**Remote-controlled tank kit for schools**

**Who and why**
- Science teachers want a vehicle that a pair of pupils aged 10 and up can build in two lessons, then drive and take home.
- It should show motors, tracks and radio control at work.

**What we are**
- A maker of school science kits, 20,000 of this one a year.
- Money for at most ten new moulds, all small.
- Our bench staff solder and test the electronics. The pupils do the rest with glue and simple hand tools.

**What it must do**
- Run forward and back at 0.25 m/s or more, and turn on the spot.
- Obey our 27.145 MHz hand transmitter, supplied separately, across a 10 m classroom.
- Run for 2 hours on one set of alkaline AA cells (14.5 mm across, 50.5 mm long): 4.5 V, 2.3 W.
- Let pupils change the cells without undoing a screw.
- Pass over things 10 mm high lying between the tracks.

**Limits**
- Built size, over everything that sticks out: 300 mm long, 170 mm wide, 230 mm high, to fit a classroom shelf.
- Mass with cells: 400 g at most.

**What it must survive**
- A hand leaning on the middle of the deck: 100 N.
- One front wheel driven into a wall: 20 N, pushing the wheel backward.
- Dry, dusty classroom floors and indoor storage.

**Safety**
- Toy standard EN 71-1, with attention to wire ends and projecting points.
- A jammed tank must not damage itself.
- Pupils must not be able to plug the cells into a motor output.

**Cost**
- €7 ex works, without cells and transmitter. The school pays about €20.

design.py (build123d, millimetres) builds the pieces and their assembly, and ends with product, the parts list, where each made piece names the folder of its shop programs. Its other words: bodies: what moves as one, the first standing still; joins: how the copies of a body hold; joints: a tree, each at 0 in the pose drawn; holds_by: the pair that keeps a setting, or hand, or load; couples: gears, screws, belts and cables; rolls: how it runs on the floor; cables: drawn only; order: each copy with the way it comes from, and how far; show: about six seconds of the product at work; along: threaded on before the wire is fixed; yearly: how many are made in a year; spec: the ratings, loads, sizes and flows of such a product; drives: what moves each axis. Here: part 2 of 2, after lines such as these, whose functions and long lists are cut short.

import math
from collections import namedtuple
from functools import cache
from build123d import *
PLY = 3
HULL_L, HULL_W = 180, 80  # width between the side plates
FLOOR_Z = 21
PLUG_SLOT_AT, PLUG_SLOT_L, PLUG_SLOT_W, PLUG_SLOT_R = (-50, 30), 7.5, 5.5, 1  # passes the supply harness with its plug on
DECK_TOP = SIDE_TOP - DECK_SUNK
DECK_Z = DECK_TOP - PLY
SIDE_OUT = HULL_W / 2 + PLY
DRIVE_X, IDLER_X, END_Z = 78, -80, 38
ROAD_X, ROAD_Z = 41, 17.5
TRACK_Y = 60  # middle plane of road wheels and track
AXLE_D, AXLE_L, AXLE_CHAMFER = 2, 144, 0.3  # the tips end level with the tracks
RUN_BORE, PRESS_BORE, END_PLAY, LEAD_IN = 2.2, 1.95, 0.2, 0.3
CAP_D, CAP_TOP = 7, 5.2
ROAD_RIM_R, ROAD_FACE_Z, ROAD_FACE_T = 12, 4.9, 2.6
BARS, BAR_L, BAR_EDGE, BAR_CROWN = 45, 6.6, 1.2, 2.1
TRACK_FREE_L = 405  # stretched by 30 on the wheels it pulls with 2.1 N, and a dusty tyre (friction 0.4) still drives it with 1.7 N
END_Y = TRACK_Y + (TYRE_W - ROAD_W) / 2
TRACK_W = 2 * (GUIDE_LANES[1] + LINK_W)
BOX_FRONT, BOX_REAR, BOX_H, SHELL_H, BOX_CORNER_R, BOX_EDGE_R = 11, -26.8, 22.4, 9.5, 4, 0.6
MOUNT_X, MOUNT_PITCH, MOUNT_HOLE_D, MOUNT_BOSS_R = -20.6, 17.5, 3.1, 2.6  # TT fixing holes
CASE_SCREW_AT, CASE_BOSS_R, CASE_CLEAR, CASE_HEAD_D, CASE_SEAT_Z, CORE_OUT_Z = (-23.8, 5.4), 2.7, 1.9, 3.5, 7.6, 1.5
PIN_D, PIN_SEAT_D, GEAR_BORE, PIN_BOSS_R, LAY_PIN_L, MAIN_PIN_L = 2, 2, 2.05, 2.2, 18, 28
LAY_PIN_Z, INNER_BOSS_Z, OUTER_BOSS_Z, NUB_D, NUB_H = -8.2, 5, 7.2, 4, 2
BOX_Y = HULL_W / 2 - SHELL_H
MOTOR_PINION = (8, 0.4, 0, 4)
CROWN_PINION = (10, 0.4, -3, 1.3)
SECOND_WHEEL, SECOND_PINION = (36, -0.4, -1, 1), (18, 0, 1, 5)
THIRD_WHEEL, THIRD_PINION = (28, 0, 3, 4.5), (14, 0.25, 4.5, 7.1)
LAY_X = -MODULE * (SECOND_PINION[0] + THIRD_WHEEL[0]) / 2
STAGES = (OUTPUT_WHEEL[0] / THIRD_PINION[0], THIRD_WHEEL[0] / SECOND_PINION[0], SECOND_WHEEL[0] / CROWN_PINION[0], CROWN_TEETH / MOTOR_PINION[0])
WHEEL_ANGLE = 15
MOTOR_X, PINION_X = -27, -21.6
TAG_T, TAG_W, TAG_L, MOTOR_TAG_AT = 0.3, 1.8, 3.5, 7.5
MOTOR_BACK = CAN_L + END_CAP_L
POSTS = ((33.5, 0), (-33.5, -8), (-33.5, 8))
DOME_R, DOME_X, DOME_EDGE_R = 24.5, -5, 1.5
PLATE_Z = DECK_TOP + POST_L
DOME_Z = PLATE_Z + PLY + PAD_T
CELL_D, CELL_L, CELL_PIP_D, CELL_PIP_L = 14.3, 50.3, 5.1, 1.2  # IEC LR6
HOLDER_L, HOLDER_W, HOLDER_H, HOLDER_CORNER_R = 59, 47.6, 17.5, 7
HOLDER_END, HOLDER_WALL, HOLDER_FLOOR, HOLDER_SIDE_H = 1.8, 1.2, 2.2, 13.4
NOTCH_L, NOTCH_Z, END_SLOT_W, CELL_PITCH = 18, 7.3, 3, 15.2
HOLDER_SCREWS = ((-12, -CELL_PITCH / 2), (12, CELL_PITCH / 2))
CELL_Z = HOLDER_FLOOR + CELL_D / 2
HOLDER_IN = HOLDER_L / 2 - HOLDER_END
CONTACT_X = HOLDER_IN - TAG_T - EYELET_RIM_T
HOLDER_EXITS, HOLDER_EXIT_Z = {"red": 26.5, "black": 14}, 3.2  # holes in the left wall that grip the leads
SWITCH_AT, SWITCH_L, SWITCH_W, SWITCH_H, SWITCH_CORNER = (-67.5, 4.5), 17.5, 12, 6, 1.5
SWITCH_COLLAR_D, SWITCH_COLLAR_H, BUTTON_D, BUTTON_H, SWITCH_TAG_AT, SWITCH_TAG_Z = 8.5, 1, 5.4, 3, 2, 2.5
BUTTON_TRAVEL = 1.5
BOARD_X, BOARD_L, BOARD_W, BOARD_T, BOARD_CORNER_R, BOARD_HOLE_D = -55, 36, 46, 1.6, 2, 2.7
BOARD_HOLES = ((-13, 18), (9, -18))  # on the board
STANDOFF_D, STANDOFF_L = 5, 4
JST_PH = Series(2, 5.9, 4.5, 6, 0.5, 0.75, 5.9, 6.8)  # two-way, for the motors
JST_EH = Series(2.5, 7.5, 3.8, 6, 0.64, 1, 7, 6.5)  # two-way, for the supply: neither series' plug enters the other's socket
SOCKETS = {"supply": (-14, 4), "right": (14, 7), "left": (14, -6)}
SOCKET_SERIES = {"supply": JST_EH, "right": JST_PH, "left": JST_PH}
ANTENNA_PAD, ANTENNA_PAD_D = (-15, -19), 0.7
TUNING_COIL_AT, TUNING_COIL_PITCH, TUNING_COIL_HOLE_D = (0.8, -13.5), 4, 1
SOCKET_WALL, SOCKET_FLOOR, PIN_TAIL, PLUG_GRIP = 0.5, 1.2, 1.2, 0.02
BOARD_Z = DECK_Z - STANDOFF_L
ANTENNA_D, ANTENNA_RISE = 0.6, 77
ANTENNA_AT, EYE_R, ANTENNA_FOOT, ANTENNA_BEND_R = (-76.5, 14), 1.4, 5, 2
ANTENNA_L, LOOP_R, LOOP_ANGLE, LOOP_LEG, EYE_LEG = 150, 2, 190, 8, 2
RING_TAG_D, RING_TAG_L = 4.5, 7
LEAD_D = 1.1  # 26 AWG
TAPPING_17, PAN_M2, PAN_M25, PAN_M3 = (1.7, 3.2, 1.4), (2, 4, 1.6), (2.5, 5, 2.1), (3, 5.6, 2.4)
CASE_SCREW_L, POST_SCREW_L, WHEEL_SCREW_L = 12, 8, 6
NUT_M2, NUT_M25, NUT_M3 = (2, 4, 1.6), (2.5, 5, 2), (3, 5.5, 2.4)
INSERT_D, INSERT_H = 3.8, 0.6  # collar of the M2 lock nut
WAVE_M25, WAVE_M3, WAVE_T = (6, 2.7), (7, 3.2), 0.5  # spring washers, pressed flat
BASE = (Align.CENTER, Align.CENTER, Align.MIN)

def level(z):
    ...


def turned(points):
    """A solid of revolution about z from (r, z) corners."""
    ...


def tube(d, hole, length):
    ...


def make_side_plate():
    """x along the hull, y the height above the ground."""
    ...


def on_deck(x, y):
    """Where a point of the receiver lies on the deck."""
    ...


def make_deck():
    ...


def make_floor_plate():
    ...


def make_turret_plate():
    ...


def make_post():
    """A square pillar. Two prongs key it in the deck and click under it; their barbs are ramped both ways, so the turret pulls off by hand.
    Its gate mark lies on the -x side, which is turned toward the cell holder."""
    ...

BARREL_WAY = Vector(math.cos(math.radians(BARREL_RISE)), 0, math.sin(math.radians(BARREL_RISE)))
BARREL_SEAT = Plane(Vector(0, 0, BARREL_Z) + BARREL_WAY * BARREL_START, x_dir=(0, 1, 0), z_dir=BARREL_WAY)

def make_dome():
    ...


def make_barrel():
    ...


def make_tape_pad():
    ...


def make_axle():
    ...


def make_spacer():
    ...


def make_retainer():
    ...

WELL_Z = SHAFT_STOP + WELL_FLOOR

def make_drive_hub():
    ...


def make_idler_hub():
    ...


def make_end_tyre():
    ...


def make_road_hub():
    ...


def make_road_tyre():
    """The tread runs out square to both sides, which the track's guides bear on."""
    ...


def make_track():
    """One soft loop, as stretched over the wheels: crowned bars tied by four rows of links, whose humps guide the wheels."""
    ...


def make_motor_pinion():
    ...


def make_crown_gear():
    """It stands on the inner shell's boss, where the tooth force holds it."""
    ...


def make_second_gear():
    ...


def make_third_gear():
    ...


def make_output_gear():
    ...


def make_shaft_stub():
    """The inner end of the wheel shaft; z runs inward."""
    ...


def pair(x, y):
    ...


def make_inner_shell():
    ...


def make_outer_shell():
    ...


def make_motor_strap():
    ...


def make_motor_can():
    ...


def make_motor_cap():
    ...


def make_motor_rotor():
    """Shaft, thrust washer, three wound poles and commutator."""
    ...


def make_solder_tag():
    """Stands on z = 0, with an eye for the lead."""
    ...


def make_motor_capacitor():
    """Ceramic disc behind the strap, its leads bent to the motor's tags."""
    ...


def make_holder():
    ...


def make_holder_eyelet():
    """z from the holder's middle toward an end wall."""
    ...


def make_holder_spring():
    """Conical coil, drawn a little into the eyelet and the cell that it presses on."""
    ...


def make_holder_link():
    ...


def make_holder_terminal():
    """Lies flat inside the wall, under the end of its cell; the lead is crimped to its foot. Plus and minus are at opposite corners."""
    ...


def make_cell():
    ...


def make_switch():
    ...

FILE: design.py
def make_switch_button():
    with BuildPart() as part:
        with Locations((0, 0, SWITCH_H - 2)):
            Cylinder(BUTTON_D / 2, 2 + SWITCH_COLLAR_H + BUTTON_H, align=BASE)
            fillet(part.edges().sort_by(Axis.Z)[-1], 0.7)
            Cylinder(BUTTON_D / 2 + 0.8, 1, align=BASE)
    return part.part


# ---------------------------------------------------------------- Receiver and antenna

def socket_pins(name):
    x, y = SOCKETS[name]
    return [(x, y + s * SOCKET_SERIES[name].pitch / 2) for s in (-1, 1)]


TUNING_COIL_PINS = [(TUNING_COIL_AT[0], TUNING_COIL_AT[1] + s * TUNING_COIL_PITCH / 2) for s in (-1, 1)]


def make_receiver():
    with BuildPart() as part:
        with BuildSketch():
            RectangleRounded(BOARD_L, BOARD_W, BOARD_CORNER_R)
            for d, places in ((BOARD_HOLE_D, BOARD_HOLES), (ANTENNA_PAD_D, (ANTENNA_PAD,)), (TUNING_COIL_HOLE_D, TUNING_COIL_PINS),
                              *[(series.hole_d, socket_pins(name)) for name, series in SOCKET_SERIES.items()]):
                with Locations(*places):
                    Circle(d / 2, mode=Mode.SUBTRACT)
        extrude(amount=BOARD_T)
    return part.part


def make_standoff():
    return tube(STANDOFF_D, BOARD_HOLE_D, STANDOFF_L)


def make_socket(series=JST_PH):
    """Two-way header with its key slot."""
    with BuildPart() as part:
        Box(series.width, series.length, series.height, align=BASE)
        with Locations((0, 0, SOCKET_FLOOR)):
            Box(series.width - 2 * SOCKET_WALL, series.length - 2 * SOCKET_WALL, series.height, align=BASE, mode=Mode.SUBTRACT)
            with Locations((series.width / 2, 0)):
                Box(series.width, series.pitch * 0.6, series.height, align=BASE, mode=Mode.SUBTRACT)
        with Locations(*[(x, y, -BOARD_T - PIN_TAIL) for x, y in pair(0, series.pitch / 2)]):
            Box(series.pin, series.pin, BOARD_T + PIN_TAIL, align=BASE)
    return part.part


def make_plug(series=JST_PH):
    with BuildPart() as part:
        with Locations((0, 0, SOCKET_FLOOR)):
            Box(series.width - 2 * SOCKET_WALL + PLUG_GRIP, series.length - 2 * SOCKET_WALL + PLUG_GRIP, series.plug_height, align=BASE)
            with Locations((series.width / 2 - SOCKET_WALL, 0)):
                Box(2 * SOCKET_WALL, series.pitch / 2, series.plug_height, align=BASE)
        with Locations((0, 0, SOCKET_FLOOR + series.plug_height - 1)):
            Box(series.width, series.plug_length, 1, align=BASE)
    return part.part


def make_supply_socket():
    return make_socket(JST_EH)


def make_supply_plug():
    return make_plug(JST_EH)


def make_antenna():
    """Spring wire: an eye for the screw, a raked whip and a safety loop."""
    z = ANTENNA_D / 2
    up = Vector(-math.cos(math.radians(ANTENNA_RISE)), 0, math.sin(math.radians(ANTENNA_RISE)))
    with BuildPart() as part:
        with BuildLine() as wire:
            leg = Line((-EYE_LEG, -EYE_R, z), (0, -EYE_R, z))
            eye = CenterArc((0, 0, z), EYE_R, -90, 180)
            foot = Line(eye @ 1, eye @ 1 - Vector(ANTENNA_FOOT, 0, 0))
            knee = TangentArc(foot @ 1, foot @ 1 + Vector(-up.Z, 0, 1 + up.X) * ANTENNA_BEND_R, tangent=foot % 1)
            whip = Line(knee @ 1, knee @ 1 + up * ANTENNA_L)
            ahead = Vector(up.Z, 0, -up.X)
            on_loop = lambda a: whip @ 1 + (ahead * (1 - math.cos(math.radians(a))) + up * math.sin(math.radians(a))) * LOOP_R
            loop = ThreePointArc(whip @ 1, on_loop(LOOP_ANGLE / 2), on_loop(LOOP_ANGLE))
            Line(loop @ 1, loop @ 1 + (loop % 1) * LOOP_LEG)
        with BuildSketch(Plane(leg @ 0, z_dir=leg % 0)):
            Circle(ANTENNA_D / 2)
        sweep(path=wire.wire())
    return part.part


def make_ring_tag():
    with BuildPart() as part:
        with BuildSketch():
            Circle(RING_TAG_D / 2)
            Rectangle(TAG_W, RING_TAG_L, align=(Align.CENTER, Align.MIN))
            Circle(RUN_BORE / 2, mode=Mode.SUBTRACT)
        extrude(amount=TAG_T)
    return part.part


# ---------------------------------------------------------------- Standard parts

def pan_screw(size, length, pointed=False):
    d, head_d, head_h = size
    tip, cone = (d / 10, 0.8 * d) if pointed else (0.38 * d, 0.12 * d)
    with BuildPart() as part:
        add(turned([(0, -length), (tip, -length), (d / 2, cone - length), (d / 2, 0), (head_d / 2, 0), (head_d / 2, head_h), (0, head_h)]))
        fillet(part.edges().filter_by(GeomType.CIRCLE).sort_by(Axis.Z)[-1], head_h / 2)
        with BuildSketch(level(head_h)):
            Rectangle(head_d / 2, d / 5)
            Rectangle(d / 5, head_d / 2)
        extrude(amount=-head_h / 2, mode=Mode.SUBTRACT)
    return part.part


def hex_nut(d, across, height):
    with BuildPart() as part:
        with BuildSketch():
            RegularPolygon(across / 2, 6, major_radius=False)
            Circle(d / 2, mode=Mode.SUBTRACT)
        extrude(amount=height)
        add(turned([(0, 0), (across / 2, 0), (across / 2 + height, height / 2), (across / 2, height), (0, height)]), mode=Mode.INTERSECT)
    return part.part


def lock_nut():
    with BuildPart() as part:
        add(hex_nut(*NUT_M2))
        add(Pos(0, 0, NUT_M2[2]) * tube(INSERT_D, NUT_M2[0], INSERT_H))
    return part.part


def dowel(length):
    with BuildPart() as part:
        Cylinder(PIN_D / 2, length, align=BASE)
        chamfer(part.edges().filter_by(GeomType.CIRCLE), PIN_D / 10)
    return part.part


# ---------------------------------------------------------------- Places

SIDES = {"right": -1, "left": 1}
FLIP = Rot(180, 0, 0)


def outward(s, x, y, z):
    """On side s, with z pointing away from the hull."""
    return Pos(x, s * y, z) * Rot(-90 * s, 0, 0)


def spin(angle):
    return Rot(0, 0, angle)


GEARBOXES = [outward(s, DRIVE_X, BOX_Y, END_Z) for s in SIDES.values()]
MOTORS = [box * Pos(MOTOR_X, 0, 0) * Rot(0, 90, 0) for box in GEARBOXES]
END_WHEELS = [outward(s, x, END_Y, END_Z) * spin(WHEEL_ANGLE) for x in (DRIVE_X, IDLER_X) for s in SIDES.values()]
ROAD_WHEELS = [outward(s, x, TRACK_Y, ROAD_Z) for x in (ROAD_X, -ROAD_X) for s in SIDES.values()]
AXLES = ((IDLER_X, END_Z, END_Y + CAP_TOP), (ROAD_X, ROAD_Z, TRACK_Y + ROAD_FACE_Z), (-ROAD_X, ROAD_Z, TRACK_Y + ROAD_FACE_Z))  # x, z, hub's outer face
HOLDER = Pos(0, 0, DECK_TOP)
CELL_AXES = [HOLDER * Pos(0, k * CELL_PITCH, CELL_Z) * Rot(0, 90 if k else -90, 0) for k in (-1, 0, 1)]  # z toward plus
SWITCH = Pos(*SWITCH_AT, DECK_TOP)
BOARD = Pos(BOARD_X, 0, BOARD_Z) * FLIP

# Each gear stands with a tooth in a gap of the next.
THIRD_ANGLE = 180 / THIRD_PINION[0] - WHEEL_ANGLE * STAGES[0]
SECOND_ANGLE = 180 / SECOND_PINION[0] - THIRD_ANGLE * STAGES[1]
CROWN_ANGLE = 180 / CROWN_PINION[0] - SECOND_ANGLE * STAGES[2]
ROTOR_ANGLE = 180 / MOTOR_PINION[0] - CROWN_ANGLE * STAGES[3]

if __name__ == "__main__":
    side_plate, post, axle, spacer, retainer = make_side_plate(), make_post(), make_axle(), make_spacer(), make_retainer()
    drive_hub, idler_hub, end_tyre = make_drive_hub(), make_idler_hub(), make_end_tyre()
    road_hub, road_tyre, track = make_road_hub(), make_road_tyre(), make_track()
    inner_shell, outer_shell, strap = make_inner_shell(), make_outer_shell(), make_motor_strap()
    pinion, crown, second, third = make_motor_pinion(), make_crown_gear(), make_second_gear(), make_third_gear()
    output, stub, lay_pin, main_pin = make_output_gear(), make_shaft_stub(), dowel(LAY_PIN_L), dowel(MAIN_PIN_L)
    can, cap, rotor = make_motor_can(), make_motor_cap(), make_motor_rotor()
    tag, capacitor = make_solder_tag(), make_motor_capacitor()
    eyelet, coil, link, terminal, cell = make_holder_eyelet(), make_holder_spring(), make_holder_link(), make_holder_terminal(), make_cell()
    standoff, socket, plug = make_standoff(), make_socket(), make_plug()
    case_screw, post_screw, wheel_screw = (pan_screw(TAPPING_17, length, True) for length in (CASE_SCREW_L, POST_SCREW_L, WHEEL_SCREW_L))
    m2_screw, m3_screw, long_screw, short_screw = pan_screw(PAN_M2, 8), pan_screw(PAN_M3, 25), pan_screw(PAN_M25, 16), pan_screw(PAN_M25, 12)
    m2_nut, m25_nut, m3_nut = lock_nut(), hex_nut(*NUT_M25), hex_nut(*NUT_M3)
    m25_washer, m3_washer = tube(*WAVE_M25, WAVE_T), tube(*WAVE_M3, WAVE_T)
    assembly = Compound(children=[
        Pos(0, 0, DECK_Z) * make_deck(),  # Deck-1
        *[Pos(0, y, 0) * Rot(90, 0, 0) * side_plate for y in (-HULL_W / 2, SIDE_OUT)],  # Side plate
        Pos(0, 0, FLOOR_Z) * make_floor_plate(),  # Floor plate-1
        *[box * FLIP * inner_shell for box in GEARBOXES],  # Inner shell
        *[box * outer_shell for box in GEARBOXES],  # Outer shell
        *[box * Pos(x, y, CASE_SEAT_Z) * case_screw for box in GEARBOXES for x, y in pair(*CASE_SCREW_AT)],  # Case screw
        *[box * strap for box in GEARBOXES],  # Motor strap
        *[box * Pos(LAY_X, 0, LAY_PIN_Z) * lay_pin for box in GEARBOXES],  # Lay pin
        *[box * Pos(0, 0, -MAIN_PIN_L / 2) * main_pin for box in GEARBOXES],  # Main pin
        *[box * Pos(LAY_X, 0, 0) * spin(CROWN_ANGLE) * crown for box in GEARBOXES],  # Crown gear
        *[box * spin(SECOND_ANGLE) * second for box in GEARBOXES],  # Second gear
        *[box * Pos(LAY_X, 0, 0) * spin(THIRD_ANGLE) * third for box in GEARBOXES],  # Third gear
        *[box * spin(WHEEL_ANGLE) * output for box in GEARBOXES],  # Output gear
        *[box * spin(WHEEL_ANGLE) * FLIP * stub for box in GEARBOXES],  # Shaft stub
        *[motor * can for motor in MOTORS],  # Motor can
        *[motor * cap for motor in MOTORS],  # Motor cap
        *[motor * Pos(0, MOTOR_TAG_AT, -MOTOR_BACK) * FLIP * tag for motor in MOTORS],  # Motor plus terminal
        *[motor * Pos(0, -MOTOR_TAG_AT, -MOTOR_BACK) * FLIP * tag for motor in MOTORS],  # Motor minus terminal
        *[motor * spin(ROTOR_ANGLE) * rotor for motor in MOTORS],  # Motor rotor
        *[motor * Pos(0, 0, PINION_X - MOTOR_X) * spin(ROTOR_ANGLE) * pinion for motor in MOTORS],  # Motor pinion
        *[motor * capacitor for motor in MOTORS],  # Motor capacitor
        *[box * Pos(x, y, SHELL_H + PLY) * m3_washer for box in GEARBOXES for x, y in pair(MOUNT_X, MOUNT_PITCH / 2)],  # Gearbox washer
        *[box * Pos(x, y, SHELL_H + PLY + WAVE_T) * m3_screw for box in GEARBOXES for x, y in pair(MOUNT_X, MOUNT_PITCH / 2)],  # Gearbox screw
        *[box * Pos(x, y, -SHELL_H) * FLIP * m3_nut for box in GEARBOXES for x, y in pair(MOUNT_X, MOUNT_PITCH / 2)],  # Gearbox nut
        *[Pos(x, 0, z) * Rot(90, 0, 0) * axle for x, z, _ in AXLES],  # Axle
        *[outward(s, x, SIDE_OUT + END_PLAY, z) * spacer for x, z, _ in AXLES for s in SIDES.values()],  # Spacer
        *[outward(s, x, face + END_PLAY, z) * retainer for x, z, face in AXLES for s in SIDES.values()],  # Retainer
        *[place * drive_hub for place in END_WHEELS[:2]],  # Drive hub
        *[place * Pos(0, 0, WELL_Z) * wheel_screw for place in END_WHEELS[:2]],  # Wheel screw
        *[place * idler_hub for place in END_WHEELS[2:]],  # Idler hub
        *[place * end_tyre for place in END_WHEELS],  # End tyre
        *[place * road_hub for place in ROAD_WHEELS],  # Road hub
        *[place * road_tyre for place in ROAD_WHEELS],  # Road tyre
        *[Pos(0, s * TRACK_Y, 0) * Rot(90, 0, 0) * track for s in SIDES.values()],  # Track
        HOLDER * make_holder(),  # Cell holder-1
        *[axis * Rot(a, 0, 0) * eyelet for axis in CELL_AXES for a in (0, 180)],  # Holder eyelet
        *[axis * Pos(0, 0, -CONTACT_X) * coil for axis in CELL_AXES],  # Holder spring
        *[HOLDER * spin(a) * link for a in (0, 180)],  # Holder link
        HOLDER * terminal,  # Holder plus terminal-1
        HOLDER * spin(180) * terminal,  # Holder minus terminal-1
        *[axis * Pos(0, 0, CONTACT_X - CELL_L) * cell for axis in CELL_AXES],  # Cell
        *[HOLDER * Pos(x, y, HOLDER_FLOOR) * m2_screw for x, y in HOLDER_SCREWS],  # Holder screw
        *[Pos(x, y, DECK_Z) * FLIP * m2_nut for x, y in HOLDER_SCREWS],  # Holder nut
        SWITCH * make_switch(),  # Switch-1
        SWITCH * make_switch_button(),  # Switch button-1
        *[SWITCH * Pos(x, -SWITCH_L / 2, SWITCH_TAG_Z) * Rot(90, 0, 90) * tag for x in (SWITCH_TAG_AT, -SWITCH_TAG_AT)],  # Switch terminal
        BOARD * make_receiver(),  # Receiver-1
        BOARD * Pos(*SOCKETS["supply"], BOARD_T) * make_supply_socket(),  # Supply socket-1
        BOARD * Pos(*SOCKETS["supply"], BOARD_T) * make_supply_plug(),  # Supply plug-1
        *[BOARD * Pos(*SOCKETS[side], BOARD_T) * socket for side in SIDES],  # Socket
        *[BOARD * Pos(*SOCKETS[side], BOARD_T) * plug for side in SIDES],  # Plug
        *[BOARD * Pos(x, y, -STANDOFF_L) * standoff for x, y in BOARD_HOLES],  # Standoff
        *[BOARD * Pos(x, y, BOARD_T) * m25_washer for x, y in BOARD_HOLES],  # Receiver washer
        BOARD * Pos(*BOARD_HOLES[0], BOARD_T + WAVE_T) * long_screw,  # Rear receiver screw-1
        BOARD * Pos(*BOARD_HOLES[1], BOARD_T + WAVE_T) * short_screw,  # Front receiver screw-1
        *[Pos(*on_deck(x, y), DECK_TOP) * m25_nut for x, y in BOARD_HOLES],  # Receiver nut
        Pos(*ANTENNA_AT, DECK_TOP) * make_antenna(),  # Antenna-1
        Pos(*ANTENNA_AT, DECK_TOP + ANTENNA_D) * m2_screw,  # Antenna screw-1
        Pos(*ANTENNA_AT, DECK_Z - TAG_T) * make_ring_tag(),  # Antenna terminal-1
        Pos(*ANTENNA_AT, DECK_Z - TAG_T) * FLIP * m2_nut,  # Antenna nut-1
        *[Pos(x, y, DECK_TOP) * spin(0 if x > 0 else 180) * post for x, y in POSTS],  # Post
        *[Pos(x, y, PLATE_Z + PLY) * post_screw for x, y in POSTS],  # Post screw
        Pos(0, 0, PLATE_Z) * make_turret_plate(),  # Turret plate-1
        Pos(DOME_X, 0, PLATE_Z + PLY) * make_tape_pad(),  # Tape pad-1
        Pos(DOME_X, 0, DOME_Z) * make_dome(),  # Dome-1
        Pos(DOME_X, 0, DOME_Z) * BARREL_SEAT.location * make_barrel(),  # Barrel-1
    ])

# ---------------------------------------------------------------- The product

X, Y, Z = Vector(1, 0, 0), Vector(0, 1, 0), Vector(0, 0, 1)


def lead(colour, *way):
    """A lead on the hull, from (point, direction) pairs."""
    return {"d": LEAD_D, "finish": f"{colour} plastic", "through": [["hull", list(Vector(p)), list(Vector(d).normalized())] for p, d in way]}


def plug_end(name, pin):
    return Vector(*on_deck(*socket_pins(name)[pin]), BOARD_Z - BOARD_T - SOCKET_FLOOR - SOCKET_SERIES[name].plug_height)


def motor_lead(colour, side, pin, up):
    start, end = plug_end(side, pin), Vector(DRIVE_X + MOTOR_X - MOTOR_BACK - TAG_L, SIDES[side] * BOX_Y, END_Z + up * MOTOR_TAG_AT)
    return lead(colour, (start, -Z), (start + (8, 0, 1.5 * up - 7), X), (end - X * 12, X), (end, X))


def switch_eye(s):
    """Where a lead is soldered to the front (1) or rear (-1) tag of the switch."""
    return Vector(SWITCH_AT[0] + s * (SWITCH_TAG_AT + TAG_T / 2), SWITCH_AT[1] - SWITCH_L / 2 - TAG_L + TAG_W / 2, DECK_TOP + SWITCH_TAG_Z)


def in_holder(x, y):
    return Vector(x, y, DECK_TOP + HOLDER_EXIT_Z)


def holder_exit(colour):
    return in_holder(HOLDER_EXITS[colour], HOLDER_W / 2), Y


def down_to_receiver(pin):
    """Through the deck's slot, past the board's edge and up into the supply plug."""
    end, slot = plug_end("supply", pin), Vector(PLUG_SLOT_AT) + X * LEAD_D * (1 - 2 * pin)
    across = Vector(slot.X - end.X, slot.Y - end.Y)
    return (slot + Z * (DECK_TOP - PLY / 4), -Z), (slot + Z * end.Z, -Z), (end + across / 2 - Z * 9, -across), (end, Z)


def made(folder, material, finish, **more):
    return {"folder": folder, "material": material, "finish": finish, **more}


def bought(name, material, finish, grams, **more):
    return {"bought": name, "material": material, "finish": finish, "grams": grams, **more}


def of_gearmotor(material, finish, **more):
    return {"bought": GEARMOTOR, "material": material, "finish": finish, **more}


def copies(name, *numbers):
    return [f"{name}-{n}" for n in numbers]


def put(names, way, travel):
    return {"put": names, "from": list(way), "travel": travel}


def hinge(name, at, axis=Y):
    return {"name": name, "type": "hinge", "on": "hull", "moves": name, "at": list(at), "axis": list(axis)}


PALE_WOOD = "#f1ead0 wood"  # bare basswood veneer
GEARMOTOR = "TT gearmotor 4.5 V 2 W, size 130 brushed DC motor and greased gearbox 48:1, main pin of spring steel"
RUN_TORQUE, STALL_TORQUE = 0.02, 0.06  # N m at the wheel: 7200 rpm and 1.9 mN m stalled at 4.5 V, through 48:1 at 65%
TOY_TRACK = f"model tank track, endless belt of rubber 60 Shore A, {TRACK_W:g} wide, {TRACK_FREE_L} long, {BARS} bars"
CELL_HOLDER = "cell holder 3 x AA with insulated leads"
POWER_SWITCH = "push-on push-off switch 30 V 3 A"
bodies, joints, couples, joins, drives, gearmotors, running_gear = {"hull": []}, [], [], [], [], [], []
for n, (side, s) in enumerate(SIDES.items(), 1):
    one, two, out = (lambda name, k=0: f"{name}-{n + k}"), (lambda name: copies(name, 2 * n - 1, 2 * n)), Y * s
    drive, lay, terminals = f"{side} drive", (DRIVE_X + LAY_X, s * BOX_Y, END_Z), [one("Motor plus terminal"), one("Motor minus terminal")]
    bodies |= {drive: [one("Output gear"), one("Main pin"), one("Shaft stub"), one("Drive hub"), one("Wheel screw"), one("End tyre")],
               f"{side} third gear": [one("Third gear")], f"{side} second gear": [one("Second gear")], f"{side} crown gear": [one("Crown gear")],
               f"{side} rotor": [one("Motor rotor"), one("Motor pinion")], f"{side} idler": [one("Idler hub"), one("End tyre", 2)],
               f"{side} front road wheel": [one("Road hub"), one("Road tyre")], f"{side} rear road wheel": [one("Road hub", 2), one("Road tyre", 2)]}
    joints += [hinge(drive, (DRIVE_X, s * BOX_Y, END_Z)), hinge(f"{side} third gear", lay), hinge(f"{side} second gear", (DRIVE_X, s * BOX_Y, END_Z)),
               hinge(f"{side} crown gear", lay), hinge(f"{side} rotor", (DRIVE_X + MOTOR_X, s * BOX_Y, END_Z), X),
               hinge(f"{side} idler", (IDLER_X, s * END_Y, END_Z)), hinge(f"{side} front road wheel", (ROAD_X, s * TRACK_Y, ROAD_Z)),
               hinge(f"{side} rear road wheel", (-ROAD_X, s * TRACK_Y, ROAD_Z))]
    couples += [{"follows": f"{side} third gear", "drive": drive, "ratio": -STAGES[0], "between": [one("Third gear"), one("Output gear")]},
                {"follows": f"{side} second gear", "drive": f"{side} third gear", "ratio": -STAGES[1], "between": [one("Second gear"), one("Third gear")]},
                {"follows": f"{side} crown gear", "drive": f"{side} second gear", "ratio": -STAGES[2], "between": [one("Crown gear"), one("Second gear")]},
                {"follows": f"{side} rotor", "drive": f"{side} crown gear", "ratio": -s * STAGES[3], "between": [one("Motor pinion"), one("Crown gear")]},
                *[{"follows": f"{side} {wheel}", "drive": drive, "between": [tyre, one("End tyre")], "belt": one("Track")}
                  for wheel, tyre in (("idler", one("End tyre", 2)), ("front road wheel", one("Road tyre")), ("rear road wheel", one("Road tyre", 2)))]]
    drives.append({"joint": drive, "by": [one("Motor can"), one("Motor rotor")], "rated": RUN_TORQUE, "peak": STALL_TORQUE, "speed": 900, "brake": False})
    joins += [[one("Deck", 1 - n), one("Side plate"), "glue"], [one("Floor plate", 1 - n), one("Side plate"), "glue"],
              *[[one("Motor capacitor"), terminal, "solder"] for terminal in terminals],
              [one("Drive hub"), one("Output gear"), "press"], [one("End tyre"), one("Drive hub"), "press"], [one("End tyre", 2), one("Idler hub"), "press"],
              *[[one("Road tyre", k), one("Road hub", k), "press"] for k in (0, 2)],
              *[[one("Retainer", 2 * k), f"Axle-{k + 1}", "press"] for k in range(len(AXLES))]]
    gearmotor = [*map(one, ("Inner shell", "Outer shell", "Motor strap", "Lay pin", "Main pin", "Crown gear", "Second gear", "Third gear", "Output gear", "Shaft stub",
                            "Motor can", "Motor cap", "Motor rotor", "Motor pinion")), *two("Case screw"), *terminals]
    gearmotors.append({"group": f"{side} side", "steps": [
        {"put": gearmotor}, put([one("Motor capacitor")], -X, 10),
        put([one("Side plate")], out, 15), put(two("Gearbox washer"), out, 10), put(two("Gearbox screw"), out, 30), put(two("Gearbox nut"), -out, 10)]})
    running_gear.append(put([one("Spacer", k) for k in (0, 2, 4)], out, 35))
    for wheel, hub, tyre in (("drive wheel", one("Drive hub"), one("End tyre")), ("idler", one("Idler hub"), one("End tyre", 2)),
                             ("front road wheel", one("Road hub"), one("Road tyre")), ("rear road wheel", one("Road hub", 2), one("Road tyre", 2))):
        running_gear += [{"group": f"{side} {wheel}", "steps": [{"put": [hub]}, put([tyre], out, 20)]}, put([f"@{side} {wheel}"], out, 35)]
    running_gear += [put([one("Wheel screw")], out, 30), put([one("Retainer", k) for k in (0, 2, 4)], out, 15),
                     {"put": [one("Track")], "in_place": "wound"}]  # a closed loop, stretched over the wheels

TERMINAL_X, GUTTER_Y = HOLDER_IN - TAG_T - LEAD_D / 4, HOLDER_W / 2 - HOLDER_WALL - LEAD_D
ANTENNA_TAG = Vector(ANTENNA_AT[0], ANTENNA_AT[1] + RING_TAG_L, DECK_Z - TAG_T)
ANTENNA_IN = Vector(*on_deck(*ANTENNA_PAD), BOARD_Z - BOARD_T)

product = {
    "name": "Plywood radio-controlled tank kit",
    "yearly": 20000,
    "pieces": {
        "Deck": made("deck", "plywood", PALE_WOOD),
        "Side plate": made("side_plate", "plywood", PALE_WOOD),
        "Floor plate": made("floor_plate", "plywood", PALE_WOOD),
        "Turret plate": made("turret_plate", "plywood", PALE_WOOD),
        "Post": made("post", "PP", "white plastic"),
        "Dome": made("dome", "foam", "white plastic"),  # expanded polystyrene
        "Barrel": made("barrel", "maple", "maple"),
        "Axle": made("axle", "spring steel", "blackened steel"),
        "Spacer": made("spacer", "PP", "white plastic"),
        "Retainer": made("retainer", "TPE", "white plastic"),
        "Drive hub": made("drive_hub", "ABS", "white plastic"),
        "Idler hub": made("idler_hub", "ABS", "white plastic"),
        "End tyre": made("end_tyre", "TPE", "black rubber"),
        "Road hub": made("road_hub", "ABS", "#cfc6b4 paint", inside="black plastic"),
        "Road tyre": made("road_tyre", "TPE", "black rubber"),
        "Receiver": made("receiver", "FR4", "#7a3f22 plastic"),
        "Standoff": made("standoff", "PP", "white plastic"),
        "Antenna": made("antenna", "stainless spring steel 301", "stainless steel"),
        "Inner shell": of_gearmotor("ABS", "#f2c511 plastic"),
        "Outer shell": of_gearmotor("ABS", "#f2c511 plastic"),
        "Case screw": of_gearmotor("steel", "blackened steel", threads=[{"male": True, "d": TAPPING_17[0], "pitch": -0.6, "from": [0, 0, 0], "to": [0, 0, -CASE_SCREW_L]}]),
        "Motor strap": of_gearmotor("PP", "clear", flexible=True),
        "Motor pinion": of_gearmotor("acetal (POM)", "white plastic"),
        "Crown gear": of_gearmotor("PA6", "white plastic"),
        "Second gear": of_gearmotor("acetal (POM)", "white plastic"),
        "Third gear": of_gearmotor("PA6", "white plastic"),
        "Output gear": of_gearmotor("acetal (POM)", "white plastic"),
        "Shaft stub": of_gearmotor("acetal (POM)", "white plastic"),
        "Lay pin": of_gearmotor("steel", "steel"),
        "Main pin": of_gearmotor("spring steel", "steel", grams=0.6),  # it alone joins the halves of the wheel shaft
        "Motor can": of_gearmotor("steel", "zinc steel", grams=10),
        "Motor cap": of_gearmotor("PA6", "white plastic", grams=1),
        "Motor plus terminal": of_gearmotor("brass", "brass"),
        "Motor minus terminal": of_gearmotor("brass", "brass"),
        "Motor rotor": of_gearmotor("steel", "copper", grams=6),
        "Track": {"bought": TOY_TRACK, "material": "rubber NR", "finish": "black rubber"},
        "Motor capacitor": bought("ceramic disc capacitor 100 nF 50 V", "copper", "#c8762c paint", 0.2),
        "Cell holder": bought(CELL_HOLDER, "PP", "black plastic", 9),
        "Holder eyelet": bought(CELL_HOLDER, "brass", "brass", 0.2),
        "Holder spring": bought(CELL_HOLDER, "spring steel", "nickel", 0.13, flexible=True),
        "Holder link": bought(CELL_HOLDER, "steel", "nickel", 0.2),
        "Holder plus terminal": bought(CELL_HOLDER, "steel", "nickel", 0.1),
        "Holder minus terminal": bought(CELL_HOLDER, "steel", "nickel", 0.1),
        "Cell": {"bought": "CELL AA", "finish": "#2b2b2b paint", "grams": 23},
        "Switch": bought(POWER_SWITCH, "PA6", "black plastic", 1.4),
        "Switch button": bought(POWER_SWITCH, "PA6", "black plastic", 0.2),
        "Switch terminal": {"bought": POWER_SWITCH, "material": "brass", "finish": "brass"},
        "Supply socket": bought("JST B2B-EH-A socket 3 A", "PA6", "white plastic", 0.15),
        "Supply plug": bought("JST EHR-2 plug 3 A", "PA6", "white plastic", 0.1),
        "Socket": bought("JST B2B-PH-K socket 2 A", "PA6", "white plastic", 0.1),
        "Plug": bought("JST PHR-2 plug 2 A", "PA6", "white plastic", 0.1),
        "Antenna terminal": bought("ring terminal M2", "brass", "brass", 0.05),
        "Tape pad": bought("double-sided foam tape pad 25 x 25 x 1.5", "foam", "white plastic", 0.1),
        "Post screw": {"bought": f"TAPPING 1.7x{POST_SCREW_L}"},
        "Wheel screw": {"bought": f"TAPPING 1.7x{WHEEL_SCREW_L}"},
        "Gearbox washer": {"bought": "DIN137 M3"},
        "Gearbox screw": {"bought": "ISO7045 M3x25"},
        "Gearbox nut": {"bought": "ISO4032 M3"},
        "Holder screw": {"bought": "ISO7045 M2x8"},
        "Holder nut": {"bought": "ISO10511 M2"},
        "Antenna screw": {"bought": "ISO7045 M2x8"},
        "Antenna nut": {"bought": "ISO10511 M2"},
        "Receiver washer": {"bought": "DIN137 M2.5"},
        "Rear receiver screw": {"bought": "ISO7045 M2.5x16", "finish": "blackened steel"},
        "Front receiver screw": {"bought": "ISO7045 M2.5x12", "finish": "blackened steel"},
        "Receiver nut": {"bought": "ISO4032 M2.5", "finish": "blackened steel"},
    },
    "bodies": {**bodies, "button": ["Switch button-1"]},
    # The pad sticks by its own two adhesive faces, and the plugs hold by their friction locks
    "joins": [*joins, ["Switch-1", "Deck-1", "glue"], ["Tape pad-1", "Turret plate-1", "glue"], ["Dome-1", "Tape pad-1", "glue"], ["Barrel-1", "Dome-1", "press"],
              *[["Cell holder-1", cell, "snap"] for cell in copies("Cell", 1, 2, 3)], *[[post, "Deck-1", "snap"] for post in copies("Post", 1, 2, 3)],
              ["Supply socket-1", "Receiver-1", "solder"], ["Supply plug-1", "Supply socket-1", "press"],
              *[[f"Socket-{k}", "Receiver-1", "solder"] for k in (1, 2)], *[[f"Plug-{k}", f"Socket-{k}", "press"] for k in (1, 2)]],
    "joints": [*joints, {"name": "power button", "type": "slide", "on": "hull", "moves": "button", "at": [*SWITCH_AT, DECK_TOP + SWITCH_H], "axis": [0, 0, 1],
                         "range": [-BUTTON_TRAVEL, 0], "holds_by": ["Switch-1", "Switch button-1"]}],
    "couples": couples,
    "drives": drives,
    "rolls": {"along": [1, 0, 0], "wheels": [["right front road wheel", "Road tyre-1"]], "driven_by": "right front road wheel"},
    # Supply: three AA cells, 4.5 V, 0.5 A running and 2 A with both motors stalled; the red lead goes through the switch, which cuts everything, to the supply plug (J1, JST EH).
    # Holder, switch and supply plug are one harness, soldered on the bench; the plug drops through the deck's slot. Only insulated leads leave the holder, whose poles lie 63 apart.
    # Protection: the resettable fuse F1 behind J1 holds 1.5 A and trips at 3 A. A short behind it draws about 6 A, reversed cells about 3.5 A through the bridges' diodes.
    # Logic rail: 4.3 V, 2 mA, filtered by 100 ohms and 47 uF on the receiver, for the 27 MHz stage Q1 and the decoder U1. The slug of its coil L1 is set to 27.145 MHz from below.
    # Right motor: H bridge Q2 to Q5, plug 1 (J2, JST PH). Left motor: H bridge Q6 to Q9, plug 2 (J3, JST PH). Each 0.25 A running, 1 A stalled.
    # Yellow is plus when driving forward. It goes to the upper tag of both motors: the plus terminal on the right, the minus terminal on the left, which turns the other way.
    # Antenna: white lead to pad J4. There is no brake, encoder or sensor; without a signal neither motor has voltage.
    "cables": [
        lead("red", (in_holder(TERMINAL_X, CELL_PITCH), Y), (in_holder(HOLDER_EXITS["red"], GUTTER_Y), Y), holder_exit("red"), ((23, 28.5, 61), (-1, 0, 1)),
             ((4, 27.5, 74), -X), ((-32, 27, 65), (-1, 0, -0.3)), ((-50, 20, 59), (-0.3, -1, -0.3)), ((-55, 4, 55.3), (-0.2, -1, 0)), ((-59, -6, 55.5), (-1, -1, 0.1)),
             (switch_eye(1), (-1, 0.1, 0.2))),
        lead("red", (switch_eye(-1), (-1, 0, -0.1)), ((-75, -1, 55.5), Y), ((-74.3, 12, 55.3), (0.4, 1, 0)), ((-70, 17, 55.6), (1, 1, 0.2)), ((-56, 27, 60), (1, 0.7, 0)),
             *down_to_receiver(1)),
        lead("black", (in_holder(-TERMINAL_X, -CELL_PITCH), Y), (in_holder(LEAD_D - HOLDER_IN, -CELL_PITCH / 2), Y), (in_holder(LEAD_D - HOLDER_IN, CELL_PITCH + 2), Y),
             (in_holder(-22, GUTTER_Y), X), (in_holder(0, GUTTER_Y), X), (in_holder(HOLDER_EXITS["black"] - 3.8, GUTTER_Y - 1.6), X), holder_exit("black"),
             ((16, 31, 66), Z), ((-6, 30, 80), -X), ((-40, 30, 66), (-1, 0, -0.7)), *down_to_receiver(0)),
        motor_lead("yellow", "right", 0, 1), motor_lead("green", "right", 1, -1), motor_lead("yellow", "left", 0, 1), motor_lead("green", "left", 1, -1),
        lead("white", (ANTENNA_TAG, Y), (ANTENNA_TAG + (1, 6.5, -5.5), -Z), (ANTENNA_IN + (-2, 4.5, -6), -Y), (ANTENNA_IN, Z)),
    ],

    "order": [
        {"put": ["Deck-1"]},
        put(["Cell holder-1", *copies("Holder eyelet", *range(1, 7)), *copies("Holder spring", 1, 2, 3), *copies("Holder link", 1, 2),
             "Holder plus terminal-1", "Holder minus terminal-1"], Z, 30),
        put(copies("Holder screw", 1, 2), Z, 30), put(copies("Holder nut", 1, 2), -Z, 10),
        put(["Antenna-1"], Z, 10), put(["Antenna screw-1"], Z, 12), put(["Antenna terminal-1"], -Z, 10), put(["Antenna nut-1"], -Z, 10),
        put(["Switch-1", "Switch button-1", *copies("Switch terminal", 1, 2)], Z, 15),
        {"group": "receiver", "steps": [{"put": ["Receiver-1"]}, put(["Supply socket-1", *copies("Socket", 1, 2)], -Z, 10), put(copies("Receiver washer", 1, 2), -Z, 10),
                                        put(["Rear receiver screw-1", "Front receiver screw-1"], -Z, 20), put(copies("Standoff", 1, 2), Z, 20)]},
        put(["@receiver"], -Z, 25), put(copies("Receiver nut", 1, 2), Z, 12),
        *gearmotors,
        put(["@right side"], -Y, 40), put(["Floor plate-1"], Y, 20), put(["@left side"], Y, 40),
        put(["Supply plug-1", *copies("Plug", 1, 2)], -Z, 8),
        put(copies("Axle", 1, 2, 3), -Y, AXLE_L),
        *running_gear,
        put(copies("Cell", 1, 2, 3), Z, 25),
        {"group": "turret", "steps": [{"put": ["Turret plate-1"]}, put(copies("Post", 1, 2, 3), -Z, 10), put(copies("Post screw", 1, 2, 3), Z, 12),
                                      put(["Tape pad-1"], Z, 10), put(["Dome-1"], Z, 15), put(["Barrel-1"], BARREL_WAY, 30)]},
        put(["@turret"], Z, 30),  # to change the cells, pull the whole turret off again: no screw is undone
    ],
    "show": [
        {"move": {"power button": -BUTTON_TRAVEL}, "seconds": 0.3}, {"move": {"power button": 0}, "seconds": 0.3},
        {"move": {"right drive": 540, "left drive": 540}, "seconds": 1.8},
        {"move": {"left drive": 1080}, "seconds": 1.4},
        {"move": {"right drive": 0, "left drive": 540}, "seconds": 1.8},
    ],
    "spec": {"grams": 320, "volts": 4.5, "watts": 2.3, "run_hours": 2,
             "loads": [*[{"joint": f"{side} drive", "newton_metres": STALL_TORQUE} for side in SIDES],
                       {"on": "Deck-1", "newtons": 100, "way": [0, 0, -1], "at": [0, 0, DECK_TOP]},  # a hand leaning on it
                       {"on": "Drive hub-1", "newtons": 20, "way": [-1, 0, 0], "at": [DRIVE_X, -END_Y, END_Z]}]},  # one wheel against a wall at full speed
}
